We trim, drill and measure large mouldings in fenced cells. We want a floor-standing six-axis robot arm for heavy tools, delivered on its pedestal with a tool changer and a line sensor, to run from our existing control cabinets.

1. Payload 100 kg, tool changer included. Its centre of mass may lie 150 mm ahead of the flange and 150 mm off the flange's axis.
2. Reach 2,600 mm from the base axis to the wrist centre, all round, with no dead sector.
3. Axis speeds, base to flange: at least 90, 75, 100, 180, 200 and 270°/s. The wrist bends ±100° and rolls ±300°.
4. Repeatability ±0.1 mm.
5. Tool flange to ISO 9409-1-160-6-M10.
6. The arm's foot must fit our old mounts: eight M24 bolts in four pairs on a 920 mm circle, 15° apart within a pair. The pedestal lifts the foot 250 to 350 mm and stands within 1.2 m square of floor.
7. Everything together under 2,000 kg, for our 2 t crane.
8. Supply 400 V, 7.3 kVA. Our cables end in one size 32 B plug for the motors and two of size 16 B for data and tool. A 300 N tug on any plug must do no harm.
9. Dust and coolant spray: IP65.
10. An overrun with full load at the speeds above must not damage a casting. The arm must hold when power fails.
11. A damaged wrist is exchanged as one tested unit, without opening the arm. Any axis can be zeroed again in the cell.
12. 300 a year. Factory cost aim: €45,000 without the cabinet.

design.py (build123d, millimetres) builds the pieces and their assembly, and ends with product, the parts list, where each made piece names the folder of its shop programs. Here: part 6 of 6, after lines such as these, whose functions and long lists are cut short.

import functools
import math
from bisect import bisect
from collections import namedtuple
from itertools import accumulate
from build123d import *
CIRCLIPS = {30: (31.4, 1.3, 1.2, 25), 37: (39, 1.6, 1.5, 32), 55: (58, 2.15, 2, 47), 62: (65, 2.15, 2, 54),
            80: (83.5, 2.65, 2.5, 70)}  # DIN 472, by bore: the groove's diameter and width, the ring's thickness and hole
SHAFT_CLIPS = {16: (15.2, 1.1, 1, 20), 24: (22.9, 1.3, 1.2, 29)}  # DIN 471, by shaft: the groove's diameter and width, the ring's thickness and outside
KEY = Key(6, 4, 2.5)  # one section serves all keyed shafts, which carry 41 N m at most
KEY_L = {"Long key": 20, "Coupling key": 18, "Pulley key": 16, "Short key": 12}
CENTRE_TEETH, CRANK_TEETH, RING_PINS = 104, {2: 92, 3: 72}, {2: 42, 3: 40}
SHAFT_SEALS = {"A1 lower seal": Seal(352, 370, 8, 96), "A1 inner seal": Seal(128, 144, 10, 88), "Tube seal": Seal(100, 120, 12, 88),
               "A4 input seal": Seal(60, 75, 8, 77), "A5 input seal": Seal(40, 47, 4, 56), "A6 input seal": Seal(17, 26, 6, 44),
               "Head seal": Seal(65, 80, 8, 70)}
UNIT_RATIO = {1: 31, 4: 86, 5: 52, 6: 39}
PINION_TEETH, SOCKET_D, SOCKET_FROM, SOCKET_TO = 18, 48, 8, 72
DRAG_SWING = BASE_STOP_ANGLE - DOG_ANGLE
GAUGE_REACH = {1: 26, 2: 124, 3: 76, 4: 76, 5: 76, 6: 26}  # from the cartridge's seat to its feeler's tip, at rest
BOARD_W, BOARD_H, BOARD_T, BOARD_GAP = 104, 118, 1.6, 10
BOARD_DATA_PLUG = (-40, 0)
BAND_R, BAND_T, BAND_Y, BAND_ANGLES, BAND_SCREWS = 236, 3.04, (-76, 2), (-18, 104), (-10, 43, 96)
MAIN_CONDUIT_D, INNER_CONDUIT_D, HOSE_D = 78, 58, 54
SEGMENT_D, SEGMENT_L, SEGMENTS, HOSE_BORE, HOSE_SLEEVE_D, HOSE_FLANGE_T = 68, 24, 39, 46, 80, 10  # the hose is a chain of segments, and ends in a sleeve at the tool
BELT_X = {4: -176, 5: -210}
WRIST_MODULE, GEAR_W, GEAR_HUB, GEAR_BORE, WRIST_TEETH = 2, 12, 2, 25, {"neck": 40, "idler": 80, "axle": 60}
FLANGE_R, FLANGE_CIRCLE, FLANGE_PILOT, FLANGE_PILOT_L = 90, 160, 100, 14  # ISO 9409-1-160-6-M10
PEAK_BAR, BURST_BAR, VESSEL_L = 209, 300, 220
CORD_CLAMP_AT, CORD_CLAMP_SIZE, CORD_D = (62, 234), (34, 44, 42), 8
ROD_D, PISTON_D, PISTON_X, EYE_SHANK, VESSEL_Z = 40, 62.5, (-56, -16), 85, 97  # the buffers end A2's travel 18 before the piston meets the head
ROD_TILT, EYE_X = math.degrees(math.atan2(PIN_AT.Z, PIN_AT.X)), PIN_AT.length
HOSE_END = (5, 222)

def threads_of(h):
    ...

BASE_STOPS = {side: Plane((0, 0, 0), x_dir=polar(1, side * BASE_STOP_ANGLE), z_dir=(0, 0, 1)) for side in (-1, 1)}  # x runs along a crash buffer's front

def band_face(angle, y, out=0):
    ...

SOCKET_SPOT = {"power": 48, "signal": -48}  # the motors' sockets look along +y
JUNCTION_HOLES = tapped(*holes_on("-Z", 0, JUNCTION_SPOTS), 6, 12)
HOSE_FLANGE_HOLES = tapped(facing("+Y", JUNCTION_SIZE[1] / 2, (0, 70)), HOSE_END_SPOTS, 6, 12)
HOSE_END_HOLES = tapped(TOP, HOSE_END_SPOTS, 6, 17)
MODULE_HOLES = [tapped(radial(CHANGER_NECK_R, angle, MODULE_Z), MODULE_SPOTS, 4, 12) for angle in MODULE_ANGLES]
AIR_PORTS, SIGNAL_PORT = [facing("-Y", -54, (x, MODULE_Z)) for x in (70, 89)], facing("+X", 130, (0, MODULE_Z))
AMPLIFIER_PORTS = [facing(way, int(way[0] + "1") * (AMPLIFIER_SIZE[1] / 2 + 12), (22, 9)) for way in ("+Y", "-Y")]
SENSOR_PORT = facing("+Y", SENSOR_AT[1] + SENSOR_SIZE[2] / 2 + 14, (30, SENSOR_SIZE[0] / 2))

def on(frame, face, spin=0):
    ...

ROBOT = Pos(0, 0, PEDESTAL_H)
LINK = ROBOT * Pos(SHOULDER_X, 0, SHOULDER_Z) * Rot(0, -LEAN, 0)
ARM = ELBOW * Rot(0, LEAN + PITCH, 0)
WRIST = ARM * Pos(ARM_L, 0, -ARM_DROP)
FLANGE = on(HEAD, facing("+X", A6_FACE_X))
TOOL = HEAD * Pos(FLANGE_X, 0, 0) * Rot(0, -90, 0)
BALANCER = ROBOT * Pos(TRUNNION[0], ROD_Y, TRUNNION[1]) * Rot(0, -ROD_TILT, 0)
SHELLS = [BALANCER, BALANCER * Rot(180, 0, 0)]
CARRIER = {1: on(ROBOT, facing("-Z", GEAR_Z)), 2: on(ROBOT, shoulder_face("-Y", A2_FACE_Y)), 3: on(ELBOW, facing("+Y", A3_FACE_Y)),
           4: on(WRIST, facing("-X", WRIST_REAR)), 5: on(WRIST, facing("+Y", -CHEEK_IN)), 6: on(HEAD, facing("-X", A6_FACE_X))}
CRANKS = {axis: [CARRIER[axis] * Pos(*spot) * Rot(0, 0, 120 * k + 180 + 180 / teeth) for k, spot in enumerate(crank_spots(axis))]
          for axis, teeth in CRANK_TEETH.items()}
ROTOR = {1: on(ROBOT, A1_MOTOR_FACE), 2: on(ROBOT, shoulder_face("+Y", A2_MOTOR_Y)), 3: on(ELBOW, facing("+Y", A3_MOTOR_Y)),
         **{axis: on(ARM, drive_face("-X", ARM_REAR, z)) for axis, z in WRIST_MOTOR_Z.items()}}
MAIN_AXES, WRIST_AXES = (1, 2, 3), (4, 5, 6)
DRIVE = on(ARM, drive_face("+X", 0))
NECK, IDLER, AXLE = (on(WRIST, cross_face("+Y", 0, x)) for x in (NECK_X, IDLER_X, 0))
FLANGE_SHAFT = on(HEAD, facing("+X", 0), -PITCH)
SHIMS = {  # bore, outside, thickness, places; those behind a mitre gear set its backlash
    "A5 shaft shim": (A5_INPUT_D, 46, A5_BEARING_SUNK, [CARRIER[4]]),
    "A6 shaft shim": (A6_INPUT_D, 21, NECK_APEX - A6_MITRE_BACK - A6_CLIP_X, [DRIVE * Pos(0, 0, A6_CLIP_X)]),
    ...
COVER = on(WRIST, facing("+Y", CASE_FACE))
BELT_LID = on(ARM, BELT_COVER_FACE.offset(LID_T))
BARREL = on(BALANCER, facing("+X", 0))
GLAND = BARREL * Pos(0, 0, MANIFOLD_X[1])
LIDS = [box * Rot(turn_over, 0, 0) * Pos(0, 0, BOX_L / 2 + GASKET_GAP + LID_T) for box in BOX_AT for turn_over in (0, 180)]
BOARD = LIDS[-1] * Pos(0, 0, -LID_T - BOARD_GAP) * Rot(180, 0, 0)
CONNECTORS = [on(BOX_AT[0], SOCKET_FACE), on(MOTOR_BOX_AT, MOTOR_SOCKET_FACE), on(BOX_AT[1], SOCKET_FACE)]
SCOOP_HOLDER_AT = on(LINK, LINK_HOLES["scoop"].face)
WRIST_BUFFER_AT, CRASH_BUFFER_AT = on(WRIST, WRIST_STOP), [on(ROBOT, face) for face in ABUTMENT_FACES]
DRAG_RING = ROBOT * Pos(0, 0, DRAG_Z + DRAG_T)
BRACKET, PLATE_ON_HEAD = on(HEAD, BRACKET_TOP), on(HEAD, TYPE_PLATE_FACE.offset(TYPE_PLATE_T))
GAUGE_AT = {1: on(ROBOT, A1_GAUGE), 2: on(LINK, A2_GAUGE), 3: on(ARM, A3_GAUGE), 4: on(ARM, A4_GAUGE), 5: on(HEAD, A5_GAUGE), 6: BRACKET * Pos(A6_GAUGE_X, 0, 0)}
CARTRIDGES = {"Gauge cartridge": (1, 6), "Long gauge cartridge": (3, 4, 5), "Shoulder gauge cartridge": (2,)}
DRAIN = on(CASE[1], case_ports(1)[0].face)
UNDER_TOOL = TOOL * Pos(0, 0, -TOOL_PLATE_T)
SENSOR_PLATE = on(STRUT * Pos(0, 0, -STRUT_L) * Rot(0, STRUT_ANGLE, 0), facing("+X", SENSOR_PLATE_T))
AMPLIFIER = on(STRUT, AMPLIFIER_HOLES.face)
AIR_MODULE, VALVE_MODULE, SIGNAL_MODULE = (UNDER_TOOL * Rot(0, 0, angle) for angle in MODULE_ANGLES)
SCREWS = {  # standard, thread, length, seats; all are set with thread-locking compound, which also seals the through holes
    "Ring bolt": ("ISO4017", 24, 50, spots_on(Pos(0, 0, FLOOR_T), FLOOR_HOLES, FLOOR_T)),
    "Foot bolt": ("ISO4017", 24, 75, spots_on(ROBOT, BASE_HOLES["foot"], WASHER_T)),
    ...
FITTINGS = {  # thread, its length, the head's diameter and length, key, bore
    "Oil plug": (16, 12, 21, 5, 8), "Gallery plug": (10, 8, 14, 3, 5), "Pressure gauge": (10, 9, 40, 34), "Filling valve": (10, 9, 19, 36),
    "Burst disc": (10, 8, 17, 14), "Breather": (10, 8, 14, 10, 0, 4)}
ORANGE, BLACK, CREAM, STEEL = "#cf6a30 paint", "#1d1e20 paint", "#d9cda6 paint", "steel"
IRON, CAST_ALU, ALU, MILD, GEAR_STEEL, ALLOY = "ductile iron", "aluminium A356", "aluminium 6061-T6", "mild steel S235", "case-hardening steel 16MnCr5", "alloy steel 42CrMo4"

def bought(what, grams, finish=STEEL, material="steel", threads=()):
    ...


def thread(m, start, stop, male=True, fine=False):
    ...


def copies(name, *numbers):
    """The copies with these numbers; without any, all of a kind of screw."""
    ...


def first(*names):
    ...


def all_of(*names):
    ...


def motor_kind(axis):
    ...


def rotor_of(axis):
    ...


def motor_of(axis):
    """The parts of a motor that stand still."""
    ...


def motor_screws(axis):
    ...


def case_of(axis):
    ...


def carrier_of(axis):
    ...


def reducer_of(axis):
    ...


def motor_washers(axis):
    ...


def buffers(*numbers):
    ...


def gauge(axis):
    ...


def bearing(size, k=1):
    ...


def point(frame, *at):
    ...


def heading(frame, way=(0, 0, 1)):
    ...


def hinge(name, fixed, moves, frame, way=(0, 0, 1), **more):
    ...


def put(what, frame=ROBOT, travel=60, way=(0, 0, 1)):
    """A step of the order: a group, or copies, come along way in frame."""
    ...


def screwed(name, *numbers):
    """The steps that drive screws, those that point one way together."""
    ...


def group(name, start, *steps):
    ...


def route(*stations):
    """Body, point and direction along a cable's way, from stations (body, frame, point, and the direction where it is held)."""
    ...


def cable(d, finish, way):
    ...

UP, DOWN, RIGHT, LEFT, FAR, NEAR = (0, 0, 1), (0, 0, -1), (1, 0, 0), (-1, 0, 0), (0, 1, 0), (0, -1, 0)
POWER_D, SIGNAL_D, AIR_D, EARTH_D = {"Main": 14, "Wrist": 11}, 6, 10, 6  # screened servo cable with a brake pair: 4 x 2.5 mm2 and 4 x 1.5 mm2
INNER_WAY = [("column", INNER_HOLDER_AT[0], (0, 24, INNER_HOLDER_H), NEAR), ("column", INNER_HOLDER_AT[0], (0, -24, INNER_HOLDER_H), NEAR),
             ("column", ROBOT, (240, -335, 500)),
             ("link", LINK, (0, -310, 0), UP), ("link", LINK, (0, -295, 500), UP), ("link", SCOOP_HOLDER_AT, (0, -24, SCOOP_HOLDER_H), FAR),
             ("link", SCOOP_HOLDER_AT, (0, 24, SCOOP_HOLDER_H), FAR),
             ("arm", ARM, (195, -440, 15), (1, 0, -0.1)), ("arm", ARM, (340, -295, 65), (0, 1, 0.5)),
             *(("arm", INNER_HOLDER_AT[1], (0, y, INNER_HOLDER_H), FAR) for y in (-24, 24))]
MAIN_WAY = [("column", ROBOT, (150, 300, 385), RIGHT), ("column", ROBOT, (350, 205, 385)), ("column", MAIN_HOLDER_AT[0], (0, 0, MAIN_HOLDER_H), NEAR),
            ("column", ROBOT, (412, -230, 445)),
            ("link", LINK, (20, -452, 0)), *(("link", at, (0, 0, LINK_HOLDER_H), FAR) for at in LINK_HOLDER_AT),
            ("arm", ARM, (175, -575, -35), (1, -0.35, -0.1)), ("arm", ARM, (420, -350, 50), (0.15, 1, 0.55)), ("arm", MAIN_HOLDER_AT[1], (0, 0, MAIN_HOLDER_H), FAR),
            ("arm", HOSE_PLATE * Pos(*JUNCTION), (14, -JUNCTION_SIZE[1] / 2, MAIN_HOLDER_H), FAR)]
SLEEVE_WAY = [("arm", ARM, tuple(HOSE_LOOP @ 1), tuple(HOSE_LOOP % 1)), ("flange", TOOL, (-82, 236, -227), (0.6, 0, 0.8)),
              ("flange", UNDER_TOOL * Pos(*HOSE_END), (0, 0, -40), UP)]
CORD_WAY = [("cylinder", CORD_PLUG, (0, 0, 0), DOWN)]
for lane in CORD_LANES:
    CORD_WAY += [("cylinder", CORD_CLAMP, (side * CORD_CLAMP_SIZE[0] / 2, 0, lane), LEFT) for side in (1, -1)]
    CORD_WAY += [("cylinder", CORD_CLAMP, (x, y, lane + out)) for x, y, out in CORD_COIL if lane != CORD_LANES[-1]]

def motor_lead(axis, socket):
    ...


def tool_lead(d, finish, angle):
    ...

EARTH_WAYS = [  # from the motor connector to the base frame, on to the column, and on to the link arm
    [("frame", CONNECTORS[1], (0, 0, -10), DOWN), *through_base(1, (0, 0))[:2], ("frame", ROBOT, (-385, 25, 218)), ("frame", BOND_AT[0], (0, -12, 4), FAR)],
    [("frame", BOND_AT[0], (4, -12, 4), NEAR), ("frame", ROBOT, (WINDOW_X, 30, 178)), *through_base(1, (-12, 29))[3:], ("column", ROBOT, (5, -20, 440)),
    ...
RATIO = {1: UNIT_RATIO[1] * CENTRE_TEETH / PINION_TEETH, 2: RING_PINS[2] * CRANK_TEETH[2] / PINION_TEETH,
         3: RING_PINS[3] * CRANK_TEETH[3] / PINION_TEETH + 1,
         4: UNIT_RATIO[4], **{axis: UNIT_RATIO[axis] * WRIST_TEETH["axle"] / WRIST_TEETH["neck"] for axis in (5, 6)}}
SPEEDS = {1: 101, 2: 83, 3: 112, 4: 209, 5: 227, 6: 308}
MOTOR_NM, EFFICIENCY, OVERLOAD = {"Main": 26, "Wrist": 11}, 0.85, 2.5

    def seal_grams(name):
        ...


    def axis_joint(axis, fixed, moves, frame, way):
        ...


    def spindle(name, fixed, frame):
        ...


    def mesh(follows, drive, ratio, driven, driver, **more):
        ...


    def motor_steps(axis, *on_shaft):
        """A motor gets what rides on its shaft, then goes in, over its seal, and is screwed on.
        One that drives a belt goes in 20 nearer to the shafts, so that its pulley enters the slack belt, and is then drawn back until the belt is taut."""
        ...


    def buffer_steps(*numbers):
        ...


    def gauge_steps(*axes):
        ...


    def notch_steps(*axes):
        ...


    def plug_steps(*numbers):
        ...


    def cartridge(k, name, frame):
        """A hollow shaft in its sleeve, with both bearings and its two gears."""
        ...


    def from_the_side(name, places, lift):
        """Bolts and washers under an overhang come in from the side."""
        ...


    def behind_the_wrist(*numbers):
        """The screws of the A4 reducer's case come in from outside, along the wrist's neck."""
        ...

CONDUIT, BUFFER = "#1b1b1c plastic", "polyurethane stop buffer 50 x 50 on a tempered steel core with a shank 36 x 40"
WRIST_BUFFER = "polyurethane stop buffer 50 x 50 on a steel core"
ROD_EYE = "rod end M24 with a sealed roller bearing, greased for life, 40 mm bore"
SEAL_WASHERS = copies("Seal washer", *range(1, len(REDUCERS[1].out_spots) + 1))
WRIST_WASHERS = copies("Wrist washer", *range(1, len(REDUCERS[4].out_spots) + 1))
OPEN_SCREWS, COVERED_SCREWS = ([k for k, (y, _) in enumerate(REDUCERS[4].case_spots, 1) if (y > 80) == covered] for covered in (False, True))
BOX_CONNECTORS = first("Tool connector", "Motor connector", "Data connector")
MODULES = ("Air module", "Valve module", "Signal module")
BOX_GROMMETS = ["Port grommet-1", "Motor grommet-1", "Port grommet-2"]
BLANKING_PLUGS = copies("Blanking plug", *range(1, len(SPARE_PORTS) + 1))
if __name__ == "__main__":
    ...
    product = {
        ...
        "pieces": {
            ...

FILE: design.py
            "Motor washer": {"bought": "ISO7089 M10", "finish": "blackened steel"},
            "Piston seal": bought("polyurethane piston seal with energiser, 63 x 52 x 4.2, 400 bar", 5, "#2b6f8f plastic", "TPU"),
            "Guide band": {**bought("PTFE-bronze guide strip 4 x 1.55, cut to length", 4, "#6b4a2b plastic", "PTFE"), "flexible": True},
            "Rod seal": bought("polyurethane U-cup rod seal 40 x 48 x 5.7, 400 bar", 4, "#2b6f8f plastic", "TPU"),
            "Rod wiper": bought("polyurethane rod wiper 40 x 48 x 4", 3, "#2b6f8f plastic", "TPU"),
            "Gland seal": {"bought": "ORING 50.5x3", "material": "rubber NBR"},
            "Thread seal": {"bought": "ORING 23x3", "material": "rubber NBR"},
            "Motor seal": {"bought": "ORING 176x1.8", "material": "rubber NBR"},
            "Barrel seal": {"bought": "ORING 69x3", "material": "rubber NBR"},
            "Front needle bearing": bought("needle roller bearing HK4016", 39),
            **{name: bought(f"shim rings DIN 988, {d} x {outer}, stacked to {t}", round(0.0062 * t * (outer ** 2 - d ** 2), 1))
               for name, (d, outer, t, _) in SHIMS.items()},
            **{f"Circlip {d}": {**bought(f"circlip DIN 472 {d} x {t}", round(0.005 * t * (groove_d ** 2 - hole ** 2)), "blackened steel", "spring steel"),
                                "flexible": True} for d, (groove_d, _, t, hole) in CIRCLIPS.items()},
            **{f"Shaft circlip {d}": {**bought(f"circlip DIN 471 {d} x {t}", round(0.005 * t * (outside ** 2 - groove_d ** 2)), "blackened steel", "spring steel"),
                                      "flexible": True} for d, (groove_d, _, t, outside) in SHAFT_CLIPS.items()},
            **{name: bought("radial shaft seal DIN 3760 {} x {} x {}".format(*SHAFT_SEALS[name]), seal_grams(name), "black rubber", "rubber FKM")
               for name in ("Tube seal", "A5 input seal", "A6 input seal", "Head seal")},
            "Seal washer": bought("bonded seal washer M16", 3, "zinc steel"),
            "Port plug": bought("taper screw plug DIN 906 M10 x 1", 3, "zinc steel", threads=[thread(10, 0, -8, fine=True)]),
            "Drain pipe": bought("oil drain extension M10 x 1, 160 long, with sealing cap", 120, "zinc steel", threads=[thread(10, 0, -8, fine=True)]),
            "Sealing plug": bought("push-in sealing plug for a 6.8 mm hole", 1, "black rubber", "rubber NBR"),
            "Earth lug": bought("crimped ring terminal M8, 10 mm2", 3, "copper", "copper"),
            **{kind: bought(f"parallel key DIN 6885-3 {KEY.width} x {KEY.height} x {length}", round(KEY.width * KEY.height * length / 128))
               for kind, length in KEY_L.items()},
            "A5 shaft mitre gear": bought("hardened and ground mitre gear, module 2.5, 32 teeth, bore 40", 330),
            "Cross shaft mitre gear": bought("hardened and ground mitre gear, module 2.5, 32 teeth, splined bore 0.5 x 28", 330),
            "A6 mitre gear": bought("hardened and ground mitre gear, module 2, 28 teeth, splined bore 0.5 x 32 with a centring seat 17", 130),
            "Hollow shaft mitre gear": bought("hardened and ground mitre gear, module 2, 28 teeth, splined bore 0.5 x 48 with a centring seat 25", 120),
            "Belt": bought("toothed belt HTD 560-8M-20", 65, "black rubber", "rubber CR"),
            "Coupling": bought("keyed sleeve coupling, bores 24 and 20", 480),
            "Rod eye ring": bought(ROD_EYE, 220),
            "Rod eye": bought(ROD_EYE, 2000, "blackened steel",
                              threads=[{**thread(24, 0, 0, False), "from": [-EYE_SHANK, 0, 0], "to": [38 - EYE_SHANK, 0, 0]}]),
            "Port grommet": bought("push-in cable grommet for a 46 mm hole", 10, "black rubber", "rubber CR"),
            "Motor grommet": bought("push-in cable grommet for a 60 mm hole", 14, "black rubber", "rubber CR"),
            "Tube grommet": bought("push-in cable grommet for a 90 mm hole", 22, "black rubber", "rubber CR"),
            "Rod boot": bought("rod bellows for a 40 mm rod", 90, "black rubber", "rubber CR"),
            "Accumulator": bought("diaphragm accumulator 1.2 l 330 bar, nitrogen, sealed stud M16 x 1.5", 4300, BLACK, threads=[thread(16, 0, -12, fine=True)]),
            **{name: bought(f"mastering gauge cartridge M12 with sprung feeler and cap, reach {GAUGE_REACH[axis]}", 40 + GAUGE_REACH[axis] // 2, "zinc steel",
                            threads=[thread(12, 0, -10)]) for name, (axis, *_) in CARTRIDGES.items()},
            "Notch": bought("hardened V-notch insert for mastering, 12 x 5, with a 6 mm shank", 6),
            **{name: bought(f"{what}, with captive seal", grams, finish, threads=[thread(FITTINGS[name][0], 0, -FITTINGS[name][1], fine=True)])
               for name, what, grams, finish in (
                ("Oil plug", "magnetic screw plug DIN 908 M16 x 1.5", 28, "zinc steel"), ("Gallery plug", "screw plug DIN 908 M10 x 1", 8, "zinc steel"),
                ("Pressure gauge", "pressure gauge 40 mm, 400 bar, M10 x 1", 110, "stainless steel"),
                ("Filling valve", "hydraulic filling coupling M10 x 1, 400 bar", 60, "zinc steel"),
                ("Burst disc", f"burst disc plug M10 x 1, {BURST_BAR} bar", 25, "zinc steel"), ("Breather", "sintered breather filter M10 x 1", 12, "bronze"))},
            "Buffer": bought(BUFFER, 55, "#2a2624 plastic", "TPU"),
            "Buffer core": bought(BUFFER, 610, "blackened steel", ALLOY),
            "Wrist buffer": bought(WRIST_BUFFER, 55, "#2a2624 plastic", "TPU"),
            "Wrist buffer core": bought(WRIST_BUFFER, 280, "blackened steel"),
            "Crash buffer": bought("one-shot co-polyester crash buffer 50 x 85, 3.5 kJ over 55 mm, 80 kN", 180, "#2a2624 plastic", "TPU"),
            "Link holder": bought("conduit holder NW70 on a wide foot", 330, CONDUIT, "PA6"),
            "Main holder": bought("conduit holder NW70", 260, CONDUIT, "PA6"),
            "Inner holder": bought("conduit holder NW52", 200, CONDUIT, "PA6"),
            "Scoop holder": bought("conduit holder NW52 on a tall foot", 320, CONDUIT, "PA6"),
            **{f"{kind} connector": bought(f"heavy-duty panel connector with locking levers, {what}", grams, "#6c7075 paint", "aluminium") for kind, what, grams in (
                ("Motor", "size 32 B, coding A: 1000 V 70 A contacts for six motors, 16 A contacts for their brakes, and earth; with its hood", 1250),
                ("Data", "size 16 B, coding B: 50 V 5 A, screened", 380), ("Tool", "size 16 B, coding C: 50 V 10 A, and an air coupling for 10 bar", 420))},
            "Drag ring circlip": {**bought("external circlip (snap ring) for a 416 shaft, 10 x 2", 205, "blackened steel", "spring steel"), "flexible": True},
            "Board spacer": bought("hexagon spacer M3 x 10", 2, "brass", "brass", [thread(3, 0, BOARD_GAP, False)]),
            "Junction box": bought("dress pack junction box 120 x 100 x 135", 1800, BLACK, "aluminium", threads_of(JUNCTION_HOLES) + threads_of(HOSE_FLANGE_HOLES)),
            "Hose end": bought("conduit end fitting NW56 with flange", 240, CONDUIT, "PA6", threads_of(HOSE_END_HOLES)),
            "Tool changer": bought("pneumatic tool changer, robot side, ISO 9409-1-160", 6400, BLACK, "aluminium", [t for h in MODULE_HOLES for t in threads_of(h)]),
            "Air module": bought("air feed-through module for the tool changer, three ports", 220, "#7d8068 paint", "aluminium"),
            "Valve module": bought("locking valve module for the tool changer", 100, "#3a3c3f paint", "aluminium"),
            "Signal module": bought("signal feed-through module for the tool changer, 19 pins", 280, BLACK, "aluminium"),
            "Sensor amplifier": bought("amplifier for the laser line sensor, 24 V 3 W", 320, "#26394a paint", "aluminium"),
            "Segmented hose": bought(f"segmented dress pack hose, {HOSE_BORE} bore, {SEGMENTS} links, with flange", 1500, CONDUIT, "PA6"),
            "Blanking plug": bought("blanking plug M16 x 1.5 with its seal", 6, "#6c7075 plastic", "PA6", [thread(16, 0, -8, fine=True)]),
            "Cord clamp": bought(f"stacked cord clamp, three ways of {CORD_D} mm", 60, "#6c7075 plastic", "PA6"),
            "Cord plug": bought("round plug M23 with its cap", 70, BLACK, "zinc"),
            "Sensor": bought("laser line sensor 24 V 5 W", 600, BLACK, "aluminium")},
        "bodies": {
            "frame": [],
            "drag ring": first("Drag ring"),
            "column": [*first("Rotating column", "Cable tube", "Tube grommet", "Guard plate", "Guard band", "Oil plug",
                              "Main holder", "Inner holder"), gauge(1), "Notch-2",
                       *motor_of(1), *motor_of(2), *motor_screws(1), *motor_screws(2), *all_of("A1 carrier screw", "A2 carrier screw", "Guard screw",
                               "Band screw"),
                       *carrier_of(1), *carrier_of(2), *SEAL_WASHERS, *copies("Motor seal", 1, 2), *copies("Pin screw", 1, 2), "Earth lug-2", "Earth screw-2",
                       *copies("Trunnion pin", 1, 2), *copies("Bearing 2208 inner ring", 1, 2), *buffers(1, 2, 6), *copies("Buffer screw", 1, 2, 6),
                       *copies("Holder screw", 1, 2, 3, 4)],
            "link": [*first("Link arm", "Link pin", "Rod eye ring", "Scoop holder"), *case_of(2), *carrier_of(3),
                     *all_of("A2 case screw", "A3 carrier screw", "Link holder screw"), *copies("Link holder", 1, 2),
                     *buffers(3, 4), *copies("Buffer screw", 3, 4), gauge(2), "Notch-3", "Pin screw-3", "Earth lug-3", "Earth screw-3",
                     *copies("Port plug", 1, 2), *copies("Sealing plug", 1, 2, 3)],
            "arm": [*first("Arm", "Shaft guide", "Belt cover", "Hose plate", "Junction box", "Segmented hose", "Bearing 6010 outer ring"), *case_of(3), *case_of(4),
                    *(copy for axis in (3, *WRIST_AXES) for copy in motor_of(axis) + motor_screws(axis)),
                    *(copy for axis in WRIST_AXES for copy in motor_washers(axis)),
                    *all_of("A3 case screw", "A4 case screw", "Belt cover screw", "Hose plate screw", "Junction screw", "Hose flange screw"), *copies("Holder screw", 5, 6, 7, 8),
                    gauge(3), gauge(4), *copies("Belt", 1, 2), *copies("Port plug", 3, 4, 5, 6),
                    "Main holder-2", "Inner holder-2", *buffers(5), "Buffer screw-5", "Motor seal-3", "Circlip 80-1"],
            "wrist": [*first("Wrist body", "Gear cover", "Neck cap", "Cheek cap", "Idler pin", "Circlip 62", "Bearing 6908 outer ring",
                             "Bearing 6001 outer ring", "Bearing 6913 inner ring"),
                      *carrier_of(4), *carrier_of(5), *copies("Idler spacer", 1, 2), *copies("Cover dowel", 1, 2), *copies("Wrist dowel", 1, 2), *WRIST_WASHERS,
                      *copies("Bearing sleeve", 1, 2), *copies("Bearing 6006 outer ring", 1, 2, 3, 4), *copies("Bearing 6902 outer ring", 1, 2),
                      *copies("Bearing 6904 inner ring", 1, 2), *first("Wrist buffer", "Wrist buffer core", "Wrist buffer screw"),
                      *all_of("A4 carrier screw", "A5 carrier screw", "Sleeve screw", "Cover screw"), *copies("Oil plug", 2, 3), *copies("Notch", 4, 5)],
            "head": [*first("Tilting head", "Gauge bracket", "Type plate", "Head seal", "Bearing 6913 outer ring", "Bearing 6206 outer ring"), *case_of(5), *case_of(6),
                     *all_of("A5 case screw", "A6 case screw", "Bracket screw", "Type plate screw"), gauge(5), gauge(6), "Circlip 62-2", *copies("Port plug", *range(7, 13))],
            "flange": [*carrier_of(6), *first("Tool flange", "Tool plate", "Tool dowel", "Tool changer", *MODULES, "Hose end", "Sensor strut", "Sensor plate", "Sensor", "Sensor amplifier"),
                       *all_of("A6 carrier screw", "Tool screw", "Module screw", "Hose end screw", "Sensor screw", "Amplifier screw"), "Notch-6"],
            "cylinder": [*first("Cylinder foot", "Barrel", "Cylinder head", "Rod gland", "Rod boot", "Rod seal", "Rod wiper", "Gland seal", "Barrel seal",
                                "Pressure gauge", "Filling valve", "Gallery plug", "Burst disc", "Breather", "Shell cover", "Cord bracket", "Cord clamp", "Cord plug"),
                         *all_of("Tie bolt", "Seam screw", "Shell screw", "Shell cover screw", "Cord bracket screw", "Cord clamp screw"),
                         *(copy for name in ("Accumulator", "Shell half", "Bearing 2208 outer ring") for copy in copies(name, 1, 2))],
            "rod": [*first("Piston rod", "Piston", "Piston seal", "Thread seal", "Rod eye"), *copies("Guide band", 1, 2)],
            **{f"A{axis} rotor": [rotor_of(axis), f"A{axis} pinion-1"] for axis in MAIN_AXES},
            **{f"A{axis} rotor": [rotor_of(axis), f"A{axis} motor pulley-1"] for axis in BELT_X},
            **{f"A{axis} crank {k}": [f"A{axis} crank-{k}"] for axis in CRANK_TEETH for k in (1, 2, 3)},
            "centre gear": first("A1 reducer input", "Tube seal"),
            "A4 shaft": first("A4 shaft", "A4 shaft pulley", "Bearing 6010 inner ring", "Bearing 6907 outer ring", "Circlip 55", "Long key"),
            "A4 input": first("A4 reducer input", "Front needle bearing", "A5 input seal"),
            "A6 input": first("A6 reducer input"),
            "A5 shaft": [*first("A5 shaft", "A5 shaft pulley", "A5 input shaft", "A5 shaft mitre gear", "A5 shaft shim", "Bearing 6908 inner ring",
                                "A6 input seal", "Circlip 30", "Bearing 6907 inner ring", "A5 guide ring", "Pulley key"),
                         *copies("Bearing 6903 outer ring", 1, 2), "Long key-2"],
            "A6 rotor": [rotor_of(6)],
            "A6 shaft": [*first("Coupling", "A6 shaft", "A6 input shaft", "A6 shaft shim", "A6 mitre gear", "Shaft circlip 16", "A6 guide ring", "Coupling key"),
                         *copies("Bearing 6903 inner ring", 1, 2)],
            "A6 neck": [*first("Hollow shaft", "Hollow shaft mitre gear", "Neck gear", "Shaft circlip 24", "Short key"), *copies("Bearing 6006 inner ring", 1, 2)],
            "A5 neck": [*first("Cross shaft", "Cross shaft mitre gear", "Cross shaft shim", "Bearing 6902 inner ring", "Bearing 6001 inner ring"), "Neck gear-2",
                        "Short key-3"],
            "A6 idler": first("Idler gear", "Bearing 6904 outer ring", "Circlip 37"),
            "A5 idler": ["Idler gear-2", "Bearing 6904 outer ring-2", "Circlip 37-2"],
            "A6 axle": ["Hollow shaft-2", "Hollow shaft mitre gear-2", "Axle gear-1", *copies("Bearing 6006 inner ring", 3, 4), "Shaft circlip 24-2", "Short key-2"],
            "A5 axle": ["Cross shaft-2", "Axle gear-2", "A5 reducer input-1", "Bearing 6902 inner ring-2", "Short key-4", "Axle shaft shim-1"],
            "flange shaft": [*first("Flange shaft", "Flange shaft shim", "Bearing 6206 inner ring"), "A6 mitre gear-2", "Shaft circlip 16-2"]},
        # The gear cover, the belt cover and the sleeves' flanges are laid in liquid gasket
        "joins": [
            *([wall, ring, "weld"] for wall in copies("Post wall", 1, 2, 3, 4) for ring in first("Foot ring", "Top ring")),
            ["Sensor strut-1", "Tool plate-1", "weld"], ["Sensor strut-1", "Sensor plate-1", "weld"],
            *([a, b, "press"] for a, b in (
                ("Tube grommet-1", "Cable tube-1"), *((grommet, "Box carrier-1") for grommet in BOX_GROMMETS), *((f"Port grommet-{k}", f"Box body-{k}") for k in (1, 2)),
                ("Cable tube-1", "Rotating column-1"), ("Tube seal-1", "A1 reducer input-1"), ("A5 input seal-1", "A4 reducer input-1"),
                ("A6 input seal-1", "A5 input shaft-1"), ("Head seal-1", "Tilting head-1"),
                *((dowel, "Wrist body-1") for name in ("Cover dowel", "Wrist dowel") for dowel in copies(name, 1, 2)),
                *((plug, "Link arm-1") for plug in copies("Sealing plug", 1, 2, 3)),
                *zip(copies("Notch", *GAUGE_AT), first("Base frame", "Rotating column", "Link arm", "Wrist body", "Wrist body", "Tool flange")),
                ("Rod gland-1", "Cylinder head-1"), ("Rod boot-1", "Rod gland-1"), ("Rod eye ring-1", "Link pin-1"),
                *(pair for k in (1, 2) for pair in zip(bearing("2208", k), (f"Trunnion pin-{k}", "Cylinder foot-1"))),
                ("Neck cap-1", "Wrist body-1"), ("Cheek cap-1", "Wrist body-1"), ("Idler pin-1", "Wrist body-1"), ("Tool dowel-1", "Tool plate-1"),
                *((f"A{axis} pinion-1", rotor_of(axis)) for axis in MAIN_AXES), *((f"A{axis} motor pulley-1", rotor_of(axis)) for axis in BELT_X),
                ("Coupling-1", "A6 shaft-1"), ("A6 mitre gear-1", "A6 input shaft-1"), ("A6 mitre gear-2", "Flange shaft-1"),
                ("A4 shaft pulley-1", "A4 shaft-1"), ("Shaft guide-1", "Arm-1"), ("A5 guide ring-1", "A5 shaft-1"), ("A6 guide ring-1", "A6 shaft-1"),
                ("Front needle bearing-1", "A4 reducer input-1"),
                ("A5 shaft pulley-1", "A5 shaft-1"), ("A5 shaft mitre gear-1", "A5 input shaft-1"), ("Neck gear-1", "Hollow shaft-1"),
                ("Neck gear-2", "Cross shaft-1"),
                ("Axle gear-1", "Hollow shaft-2"), ("Axle gear-2", "Cross shaft-2"), *((f"Hollow shaft mitre gear-{k}", f"Hollow shaft-{k}") for k in (1, 2)),
                *zip(bearing("6010"), first("A4 shaft", "Arm")), *zip(bearing("6908"), first("A5 input shaft", "A4 reducer carrier")),
                *zip(bearing("6206"), first("Flange shaft", "Tilting head")), *zip(bearing("6001"), first("Cross shaft", "Neck cap")),
                *zip(bearing("6913"), ("Bearing sleeve-2", "Tilting head-1")), *zip(bearing("6907"), first("A5 shaft", "A4 shaft pulley")),
                *(pair for k in (1, 2) for pair in zip(bearing("6903", k), first("A6 input shaft", "A5 input shaft"))),
                *(pair for k in (1, 2) for pair in zip(bearing("6904", k), ("Idler pin-1", f"Idler gear-{k}"))),
                *(pair for k in (1, 2, 3, 4) for pair in zip(bearing("6006", k), (f"Hollow shaft-{(k + 1) // 2}", f"Bearing sleeve-{(k + 1) // 2}"))),
                *(pair for k in (1, 2) for pair in zip(bearing("6902", k), (f"Cross shaft-{k}", "Gear cover-1")))))],
        "joints": [
            axis_joint(1, "frame", "column", CARRIER[1], UP), axis_joint(2, "column", "link", LINK, FAR), axis_joint(3, "link", "arm", ARM, FAR),
            axis_joint(4, "arm", "wrist", CARRIER[4], DOWN), axis_joint(5, "wrist", "head", WRIST, FAR), axis_joint(6, "head", "flange", FLANGE, UP),
            hinge("trunnion", "column", "cylinder", BALANCER, FAR),
            hinge("drag ring", "frame", "drag ring", DRAG_RING, range=[-DRAG_SWING, DRAG_SWING]),
            {"name": "stroke", "type": "slide", "on": "cylinder", "moves": "rod", "at": point(GLAND), "axis": heading(GLAND), "range": [-2, 295]},
            # The A6 rotor and the A5 and A6 shafts run on through A4: their turns are counted from the wrist, though their motors are on the arm
            *(spindle(f"A{axis} rotor", fixed, ROTOR[axis]) for axis, fixed in zip(ROTOR, ("column", "column", "arm", "arm", "arm", "wrist"))),
            *(spindle(f"A{axis} crank {k + 1}", fixed, at) for axis, fixed in ((2, "column"), (3, "link")) for k, at in enumerate(CRANKS[axis])),
            spindle("centre gear", "column", CARRIER[1]), spindle("A4 shaft", "arm", CARRIER[4]), spindle("A5 shaft", "wrist", CARRIER[4]),
            spindle("A6 shaft", "wrist", ROTOR[6]), spindle("A4 input", "arm", CARRIER[4]), spindle("A6 input", "head", FLANGE_SHAFT),
            *(spindle(f"A{axis} {name}", "wrist", at) for axis in (5, 6) for name, at in (("neck", NECK), ("idler", IDLER), ("axle", AXLE))),
            spindle("flange shaft", "head", FLANGE_SHAFT)],
        "stops": [{"joint": "drag ring", "at": side * DRAG_SWING, "between": ["Drag ring-1", f"Crash buffer-{k}"]} for k, side in enumerate(BASE_STOPS, 1)],
        "followers": [{"joint": "drag ring", "between": ["Drag ring-1", "Buffer-6"], "pushed": True}],
        "loops": [{"between": ["rod", "link"], "at": point(BALANCER, EYE_X, 0, 0), "axis": list(FAR)}],
        "couples": [
            mesh("centre gear", "A1", -UNIT_RATIO[1], "A1 reducer input-1", "A1 reducer carrier-1", unit=True),
            mesh("A1 rotor", "centre gear", CENTRE_TEETH / PINION_TEETH, "A1 pinion-1", "A1 reducer input-1"),
            *(mesh(f"A{axis} crank {k}", f"A{axis}", sign * RING_PINS[axis], f"A{axis} crank-{k}", f"A{axis} reducer case-1", unit=True)
              for axis, sign in ((2, -1), (3, 1)) for k in (1, 2, 3)),
            mesh("A2 rotor", "A2 crank 1", CRANK_TEETH[2] / PINION_TEETH, "A2 pinion-1", "A2 crank-1"),
            mesh("A3 rotor", "A3 crank 1", -RATIO[3] / RING_PINS[3], "A3 pinion-1", "A3 crank-1"),
            mesh("A4 input", "A4", UNIT_RATIO[4], "A4 reducer input-1", "A4 reducer carrier-1", unit=True),
            mesh("A4 shaft", "A4 input", 1, "A4 shaft-1", "A4 reducer input-1"),
            *({"follows": f"A{axis} rotor", "drive": f"A{axis} shaft", "between": first(f"A{axis} motor pulley", f"A{axis} shaft pulley"),
               "belt": f"Belt-{axis - 3}"} for axis in BELT_X),
            mesh("A5 axle", "A5", UNIT_RATIO[5], "A5 reducer input-1", "A5 reducer case-1", unit=True),
            mesh("A6 input", "A6", -UNIT_RATIO[6], "A6 reducer input-1", "A6 reducer carrier-1", unit=True),
            mesh("flange shaft", "A6 input", 1, "Flange shaft-1", "A6 reducer input-1"),
            # A differential: the A6 axle also turns with A5, one to one, which the controller makes up for; only its A6 share is given
            mesh("A6 axle", "flange shaft", -1, "Hollow shaft mitre gear-2", "A6 mitre gear-2"),
            *(mesh(f"A{axis} {follows}", f"A{axis} {drive}",
                   -WRIST_TEETH[drive] / WRIST_TEETH[follows], f"{follows.title()} gear-{k}", f"{drive.title()} gear-{k}")
              for axis, k in ((6, 1), (5, 2)) for follows, drive in (("idler", "axle"), ("neck", "idler"))),
            mesh("A5 shaft", "A5 neck", 1, "A5 shaft mitre gear-1", "Cross shaft mitre gear-1"),
            mesh("A6 shaft", "A6 neck", -1, "A6 mitre gear-1", "Hollow shaft mitre gear-1"),
            mesh("A6 rotor", "A6 shaft", 1, rotor_of(6), "Coupling-1")],
        "drives": [{"joint": f"A{axis}", "by": [motor_of(axis)[1], rotor_of(axis)], "speed": SPEEDS[axis], "brake": True,
                    **({"with": "A4"} if axis > 4 else {}),
                    "rated": (rated := round(MOTOR_NM[motor_kind(axis)[0]] * RATIO[axis] * EFFICIENCY, -1)), "peak": OVERLOAD * rated} for axis in RATIO],
        "tools": [{"on": "Tool flange-1", "at": point(TOOL), "payload_kg": 100}],

        # The controller stands in a cabinet of its own; its two-channel stop circuit takes the drives' power away and lets the brakes fall in.
        # 600 V DC link, six inverters (A1 to A3: 48 A peak, A4 to A6: 20 A): the motor connector, one power lead to each motor, with its 24 V 1 A brake pair.
        # 24 V 1 A: the data connector and its lead to the resolver board, which has a converter for each resolver; one signal lead to each resolver and winding sensor.
        # 24 V 2 A and air at 6 bar for the tool: the tool connector, the main conduit, the junction box and the hose, to the tool changer and the sensor.
        # Earth: a lead of its own to base frame, column and link arm; each power lead earths its motor, and through their flanges the arm. The earth bolt takes the cabinet's 16 mm2 bond.
        # The gaps between the cables in the three port grommets are potted
        "cables": [
            *(cable(EARTH_D, "#9db52c plastic", route(*way)) for way in EARTH_WAYS),
            cable(MAIN_CONDUIT_D, CONDUIT, route(*MAIN_WAY)), cable(INNER_CONDUIT_D, CONDUIT, route(*INNER_WAY)),
            cable(HOSE_SLEEVE_D, CONDUIT, route(*SLEEVE_WAY)), cable(CORD_D, "grey rubber", route(*CORD_WAY)),
            *(motor_lead(axis, socket) for axis in RATIO for socket in SOCKET_SPOT), *tool_lead(AIR_D, "#23507a plastic", 0),
            *tool_lead(SIGNAL_D, "black rubber", 180),
            cable(SIGNAL_D, "grey rubber", route(("frame", CONNECTORS[2], (0, 0, -10), DOWN), ("frame", BOARD, (*BOARD_DATA_PLUG, 9), DOWN))),
            *(cable(AIR_D, "#5d6a58 plastic", route(("flange", UNDER_TOOL * Pos(*HOSE_END), (-33, -12 * k, -32), LEFT),
                                                    *(("flange", TOOL, (x + 12 * k, y, z)) for x, y, z in ((-100, 110, -24), (-140, 10, -20), (-140, -44, -56))),
                                                    ("flange", on(AIR_MODULE, face), (0, 0, 0), DOWN))) for k, face in enumerate(AIR_PORTS[::-1])),
            *(cable(AIR_D, "black rubber", route(("flange", UNDER_TOOL * Pos(*HOSE_END), (33, y, -32), RIGHT), *(("flange", TOOL, spot) for spot in loop),
                                                 ("flange", port, (0, 0, 0), DOWN))) for y, loop, port in (
                (-12, [(130, 120, -18), (235, 45, -18), (282, 30, -58), (240, 40, -86)], on(SIGNAL_MODULE, SIGNAL_PORT)),
                (0, [(140, 130, 0), (215, 60, -36), (262, 30, -6), (246, 10, 28), (205, -2, 4)], on(AMPLIFIER, AMPLIFIER_PORTS[0])))),
            cable(AIR_D, "black rubber", route(("flange", on(AMPLIFIER, AMPLIFIER_PORTS[1]), (0, 0, 0), UP), ("flange", on(SENSOR_PLATE, SENSOR_PORT), (0, 0, 0), DOWN)))],
        "order": [
            {"put": ["Floor plate-1"]},
            group("pedestal", "Foot ring-1", *(put(wall) for wall in copies("Post wall", 1, 2, 3, 4)), put("Top ring-1")),
            put("@pedestal"), *from_the_side("Ring bolt", SCREWS["Ring bolt"][3], 55),
            group("turret", "Rotating column-1", put("Cable tube-1", way=DOWN), put("Tube grommet-1"),
                  put("Guard band-1", on(ROBOT, band_face(BAND_SCREWS[1], 0)), 200), *screwed("Band screw"),
                  put("Guard plate-1", way=DOWN), *screwed("Guard screw"), put("Oil plug-1"), *gauge_steps(1), *notch_steps(2), put("Earth lug-2"),
                  *screwed("Earth screw", 2),
                  put(["Main holder-1", "Inner holder-1"], travel=30), *screwed("Holder screw", 1, 2, 3, 4), *buffer_steps(1, 2, 6)),
            group("base", "Base frame-1", put("Earth lug-1"), *screwed("Earth screw", 1), put("Earth washer-1"), *screwed("Earth bolt"), *notch_steps(1),
                  put(reducer_of(1), travel=150), *screwed("A1 case screw"), put("Tube seal-1", travel=250, way=DOWN),
                  *(put(f"Crash buffer-{k}", at, 20) for k, at in enumerate(CRASH_BUFFER_AT, 1)), *screwed("Crash buffer screw"), put("Drag ring-1"),
                  put("Drag ring circlip-1"),
                  put("Drum cover-1", travel=220), *screwed("Drum screw"), put("Drain pipe-1", DRAIN, 180),
                  put("@turret", travel=200), put(SEAL_WASHERS, travel=30, way=DOWN), *screwed("A1 carrier screw")),
            put("@base"), *from_the_side("Foot washer", SCREWS["Foot bolt"][3], 40), *from_the_side("Foot bolt", SCREWS["Foot bolt"][3], 110),
            *motor_steps(1, "A1 pinion-1"),
            group("link", "Link arm-1", put(reducer_of(2), CARRIER[2], 120, DOWN), *screwed("A2 case screw"), *buffer_steps(3, 4), *gauge_steps(2),
                  *notch_steps(3), *plug_steps(1, 2), put(copies("Sealing plug", 1, 2, 3), travel=30, way=NEAR),
                  put("Earth lug-3", way=NEAR), *screwed("Earth screw", 3),
                  put(copies("Link holder", 1, 2), way=NEAR), *screwed("Link holder screw", 1, 2, 3, 4)),
            put("@link", travel=200, way=NEAR), *screwed("A2 carrier screw"), *motor_steps(2, "A2 pinion-1"),
            cartridge(1, "neck", NECK), cartridge(2, "axle", AXLE),
            group("flange shaft", "Flange shaft-1", put(bearing("6206"), FLANGE_SHAFT, 50, DOWN), put("Flange shaft shim-1", FLANGE_SHAFT, 30, DOWN)),
            group("A5 reducer", reducer_of(5), put("Axle shaft shim-1", AXLE, 50)),
            group("head", "Tilting head-1", put("@flange shaft", FLANGE_SHAFT, 150), put("Circlip 62-2", FLANGE_SHAFT, 110),
                  *({"put": [copy], "path": [list(Vector(heading(FLANGE_SHAFT)) * -21), [0, -120, 0]]} for copy in ("A6 mitre gear-2", "Shaft circlip 16-2")),
                  put(reducer_of(6), FLANGE_SHAFT, 80),
                  *screwed("A6 case screw"), put("Tool flange-1", FLANGE, 30), *screwed("A6 carrier screw"), *notch_steps(6),
                  put("@A5 reducer", AXLE, 60, DOWN), *screwed("A5 case screw"), put("Head seal-1", AXLE, 30), put(bearing("6913"), AXLE, 30),
                  *plug_steps(*range(7, 13)), put("Gauge bracket-1", BRACKET, 20), *screwed("Bracket screw"), *gauge_steps(5, 6),
                  put("Type plate-1", PLATE_ON_HEAD, 20), *screwed("Type plate screw")),
            group("inner input", "A6 input shaft-1", put(bearing("6903", 1), DRIVE, 120, DOWN), put(bearing("6903", 2), DRIVE, 40)),
            group("outer input", "A5 input shaft-1", put(bearing("6908"), DRIVE, 70), put("A6 input seal-1", DRIVE, 100), put("@inner input", DRIVE, 200),
                  put("Circlip 30-1", DRIVE, 30), put("A6 shaft shim-1", DRIVE, 30)),
            group("wrist drive", reducer_of(4), put("A5 input seal-1", DRIVE, 70), put("Front needle bearing-1", DRIVE, 70), put("@outer input", DRIVE, 160),
                  put("Circlip 62-1", DRIVE, 70), put("A5 shaft shim-1", DRIVE, 70), put("Long key-2", DRIVE, 20, RIGHT), put("A5 shaft mitre gear-1", DRIVE, 70),
                  put("A6 mitre gear-1", DRIVE, 30), put("Shaft circlip 16-1", DRIVE, 20), *plug_steps(5, 6), *screwed("A4 case screw", *COVERED_SCREWS)),
            *(group(f"A{axis} idler", f"Idler gear-{k}", put(bearing("6904", k), IDLER, 20), put(f"Circlip 37-{k}", IDLER, 20)) for axis, k in ((6, 1), (5, 2))),
            *(group(f"A5 {name}", f"Cross shaft-{k}", put(f"Short key-{2 + k}", frame, 20, RIGHT), put(f"{name.title()} gear-2", frame, 40),
                    put(bearing("6902", k), frame, 20)) for k, name, frame in ((1, "neck", NECK), (2, "axle", AXLE))),
            # The wrist is built and tested as a unit. The sleeve and the cheek cap centre the head before its screws are tightened.
            group("wrist", "Wrist body-1", put(copies("Wrist dowel", 1, 2), DRIVE, 20, DOWN), *notch_steps(4, 5), put("@wrist drive", DRIVE, 120, DOWN),
                  put(WRIST_WASHERS, DRIVE, 20), *screwed("A4 carrier screw"),
                  put(first("Wrist buffer", "Wrist buffer core"), WRIST_BUFFER_AT, 20), *screwed("Wrist buffer screw"),
                  put("@head", WRIST, 260, RIGHT), put(["@axle cartridge"], AXLE, 140), put("Cheek cap-1", AXLE, 60, DOWN), *screwed("A5 carrier screw"),
                  put(["@neck cartridge"], NECK, 140), *screwed("Sleeve screw"), put("Idler pin-1", IDLER),
                  put("Neck gear-1", NECK), put("Axle gear-1", AXLE), put("@A6 idler", IDLER), put("Idler spacer-1", IDLER), put("@A5 idler", IDLER),
                  put("Idler spacer-2", IDLER), put("@A5 neck", NECK, 240), put("@A5 axle", AXLE, 240),
                  put("Cross shaft mitre gear-1", NECK, 120, DOWN), put("Cross shaft shim-1", NECK, 80, DOWN),
                  put(bearing("6001"), NECK, 80, DOWN), put("Neck cap-1", NECK, 80, DOWN),
                  put(copies("Cover dowel", 1, 2), COVER, 20), put("Gear cover-1", COVER, 30), *screwed("Cover screw"),
                  put(copies("Oil plug", 2, 3), COVER, 20)),
            group("A4 shaft", "A4 shaft-1", put(bearing("6010"), DRIVE, 60, DOWN), put("Long key-1", DRIVE, 20, RIGHT)),
            group("A5 shaft", "A5 shaft-1", put("A5 guide ring-1", DRIVE, 30), put(bearing("6907"), DRIVE, 40, DOWN), put("Pulley key-1", DRIVE, 20, RIGHT)),
            group("A6 shaft", "A6 shaft-1", put("A6 guide ring-1", DRIVE, 30), put("Coupling key-1", DRIVE, 20, RIGHT), put("Coupling-1", DRIVE, 40, DOWN)),
            # Each belt is fed in folded through the window, and hung slack on its shaft's pulley before its motor comes.
            # The wrist is plugged on with the three brakes lifted by 24 V, so that the motors can be turned until each spline finds its teeth.
            group("arm", "Arm-1", put(reducer_of(3), CARRIER[3], 120, DOWN), *screwed("A3 case screw"), *buffer_steps(5), *gauge_steps(3, 4), *plug_steps(3, 4),
                  put("@A4 shaft", DRIVE, 900, DOWN), put("Circlip 80-1", DRIVE, 200, DOWN), put("Shaft guide-1", DRIVE, 80),
                  put("A4 shaft pulley-1", DRIVE, 200, DOWN), {"put": ["Belt-1"], "in_place": "threaded"},
                  put("@A5 shaft", DRIVE, 900, DOWN), put("Circlip 55-1", DRIVE, 200, DOWN),
                  put("A5 shaft pulley-1", DRIVE, 200, DOWN), {"put": ["Belt-2"], "in_place": "threaded"},
                  put("@A6 shaft", DRIVE, 850, DOWN), *motor_steps(4, "A4 motor pulley-1"), *motor_steps(5, "A5 motor pulley-1"), *motor_steps(6),
                  put("Belt cover-1", BELT_LID, 20), *screwed("Belt cover screw"), put("@wrist", DRIVE, 160), *behind_the_wrist(*OPEN_SCREWS)),
            put("@arm", travel=200, way=FAR), *screwed("A3 carrier screw"), *motor_steps(3, "A3 pinion-1"), put("Scoop holder-1", SCOOP_HOLDER_AT, 200),
            *screwed("Link holder screw", 5, 6),
            group("hose plate", "Hose plate-1", put("Junction box-1", ARM), *screwed("Junction screw"), put(["Main holder-2", "Inner holder-2"], ARM),
                  *screwed("Holder screw", 5, 6, 7, 8)),
            put("@hose plate", ARM), *screwed("Hose plate screw"),
            group("rod", "Piston rod-1", put("Thread seal-1", BARREL, 50, DOWN), put("Piston-1", BARREL, 50, DOWN), put("Piston seal-1", BARREL, 40, DOWN),
                  {"put": copies("Guide band", 1, 2), "in_place": "wound"}),
            group("gland", "Rod gland-1", put("Rod seal-1", BARREL, 40), put(first("Rod wiper", "Gland seal"), BARREL, 40)),
            group("cylinder head", "Cylinder head-1", put("@gland", BARREL, 80, DOWN), put("Barrel seal-1", BARREL, 30, DOWN),
                  put("Gallery plug-1", BALANCER, 20), put("Burst disc-1", BALANCER, 20, DOWN),
                  put(first("Pressure gauge", "Filling valve"), BARREL, 20), put(copies("Accumulator", 1, 2), BARREL, 20, DOWN)),
            group("counterbalance", "@cylinder head", put("Barrel-1", BARREL, 400, DOWN), put("@rod", BARREL, 550, DOWN),
                  put("Cylinder foot-1", BARREL, 140, DOWN), *screwed("Tie bolt"), put("Breather-1", BARREL, 20, DOWN),
                  put("Rod boot-1", BARREL, 120), put(first("Rod eye", "Rod eye ring"), BARREL, 50),
                  *(put(what, half, 130, NEAR) for k, half in enumerate(SHELLS, 1) for what in (bearing("2208", k), f"Shell half-{k}")),
                  *screwed("Shell screw"), *screwed("Seam screw"), put("Shell cover-1", BARREL, 20, DOWN), *screwed("Shell cover screw")),
            put("@counterbalance", BARREL, 900, DOWN), put("Trunnion pin-1", travel=110, way=NEAR), put("Trunnion pin-2", travel=110, way=FAR),
            put("Link pin-1", travel=160, way=NEAR),
            put(copies("Pin screw", 1, 2), way=LEFT), put("Pin screw-3", LINK, way=DOWN),
            put("Cord bracket-1", way=NEAR), *screwed("Cord bracket screw"), put("Cord clamp-1", way=NEAR), *screwed("Cord clamp screw"), put("Cord plug-1"),
            group("board", "Board lid-1", put(copies("Board spacer", 1, 2, 3, 4), BOARD, 20), put("Resolver board-1", BOARD, 20), *screwed("Board screw")),
            *(group(f"box {k}", f"Box body-{k}", put(BOX_CONNECTORS[2 * k - 2], way=LEFT), *screwed("Small connector screw", *range(4 * k - 3, 4 * k + 1)),
                    *(put(f"Lid gasket-{n}", LIDS[n - 1]) for n in (2 * k - 1, 2 * k)), *(put("@board" if n == len(LIDS) else f"Box lid-{n}", LIDS[n - 1])
                            for n in (2 * k - 1, 2 * k)), *screwed("Lid screw", *range(8 * k - 7, 8 * k + 1))) for k in (1, 2)),
            group("motor box", "Motor box body-1", put("Motor connector-1", way=LEFT), *screwed("Connector screw"), put(BLANKING_PLUGS, way=LEFT)),
            group("boxes", "Box carrier-1", *(put(what, way=LEFT) for what in ("Motor box gasket-1", "@motor box")), *screwed("Motor box screw"),
                  *(put(f"@box {k}", way=LEFT) for k in (1, 2)), *screwed("Box screw"), put(BOX_GROMMETS, way=RIGHT)),
            put("@boxes", travel=200, way=LEFT), *screwed("Carrier screw"),
            group("tool", "Tool plate-1", put("Sensor strut-1", way=DOWN), put("Sensor plate-1", SENSOR_PLATE), put("Tool dowel-1", travel=30),
                  put("Hose end-1", way=DOWN), *screwed("Hose end screw"),
                  put("Sensor-1", SENSOR_PLATE), *screwed("Sensor screw"), put("Sensor amplifier-1", AMPLIFIER), *screwed("Amplifier screw")),
            put("@tool", way=DOWN), put("Tool changer-1", way=DOWN), *screwed("Tool screw"), put(first(*MODULES), way=DOWN), *screwed("Module screw"),
            put("Segmented hose-1", way=FAR), *screwed("Hose flange screw")],
        "show": [
            {"move": {"A1": -40, "A2": 55, "A3": -30, "A5": -25}, "seconds": 1.4},
            {"move": {"A1": 35, "A2": 62, "A3": -42, "A5": -20, "A6": 70}, "seconds": 1.4},
            {"move": {"A1": 20, "A2": 25, "A3": -45, "A4": 60, "A5": -125, "A6": -40}, "seconds": 1.6},
            {"move": {"A1": 0, "A2": 0, "A3": 0, "A4": 0, "A5": 0, "A6": 0}, "seconds": 1.6}],
        "stands": False,
        "mounted": ["Floor plate-1"],
        # 1183 kg of robot; the pedestal's 540 kg and the tool's 15 kg are estimates
        "spec": {"grams": 1738000, "volts": 400, "watts": 7300, "ip": 65, "loads": [{"in": "Barrel-1", "bar": PEAK_BAR}],
                 "mates": [["Tool flange-1", f"PCD {FLANGE_CIRCLE}"]]}}
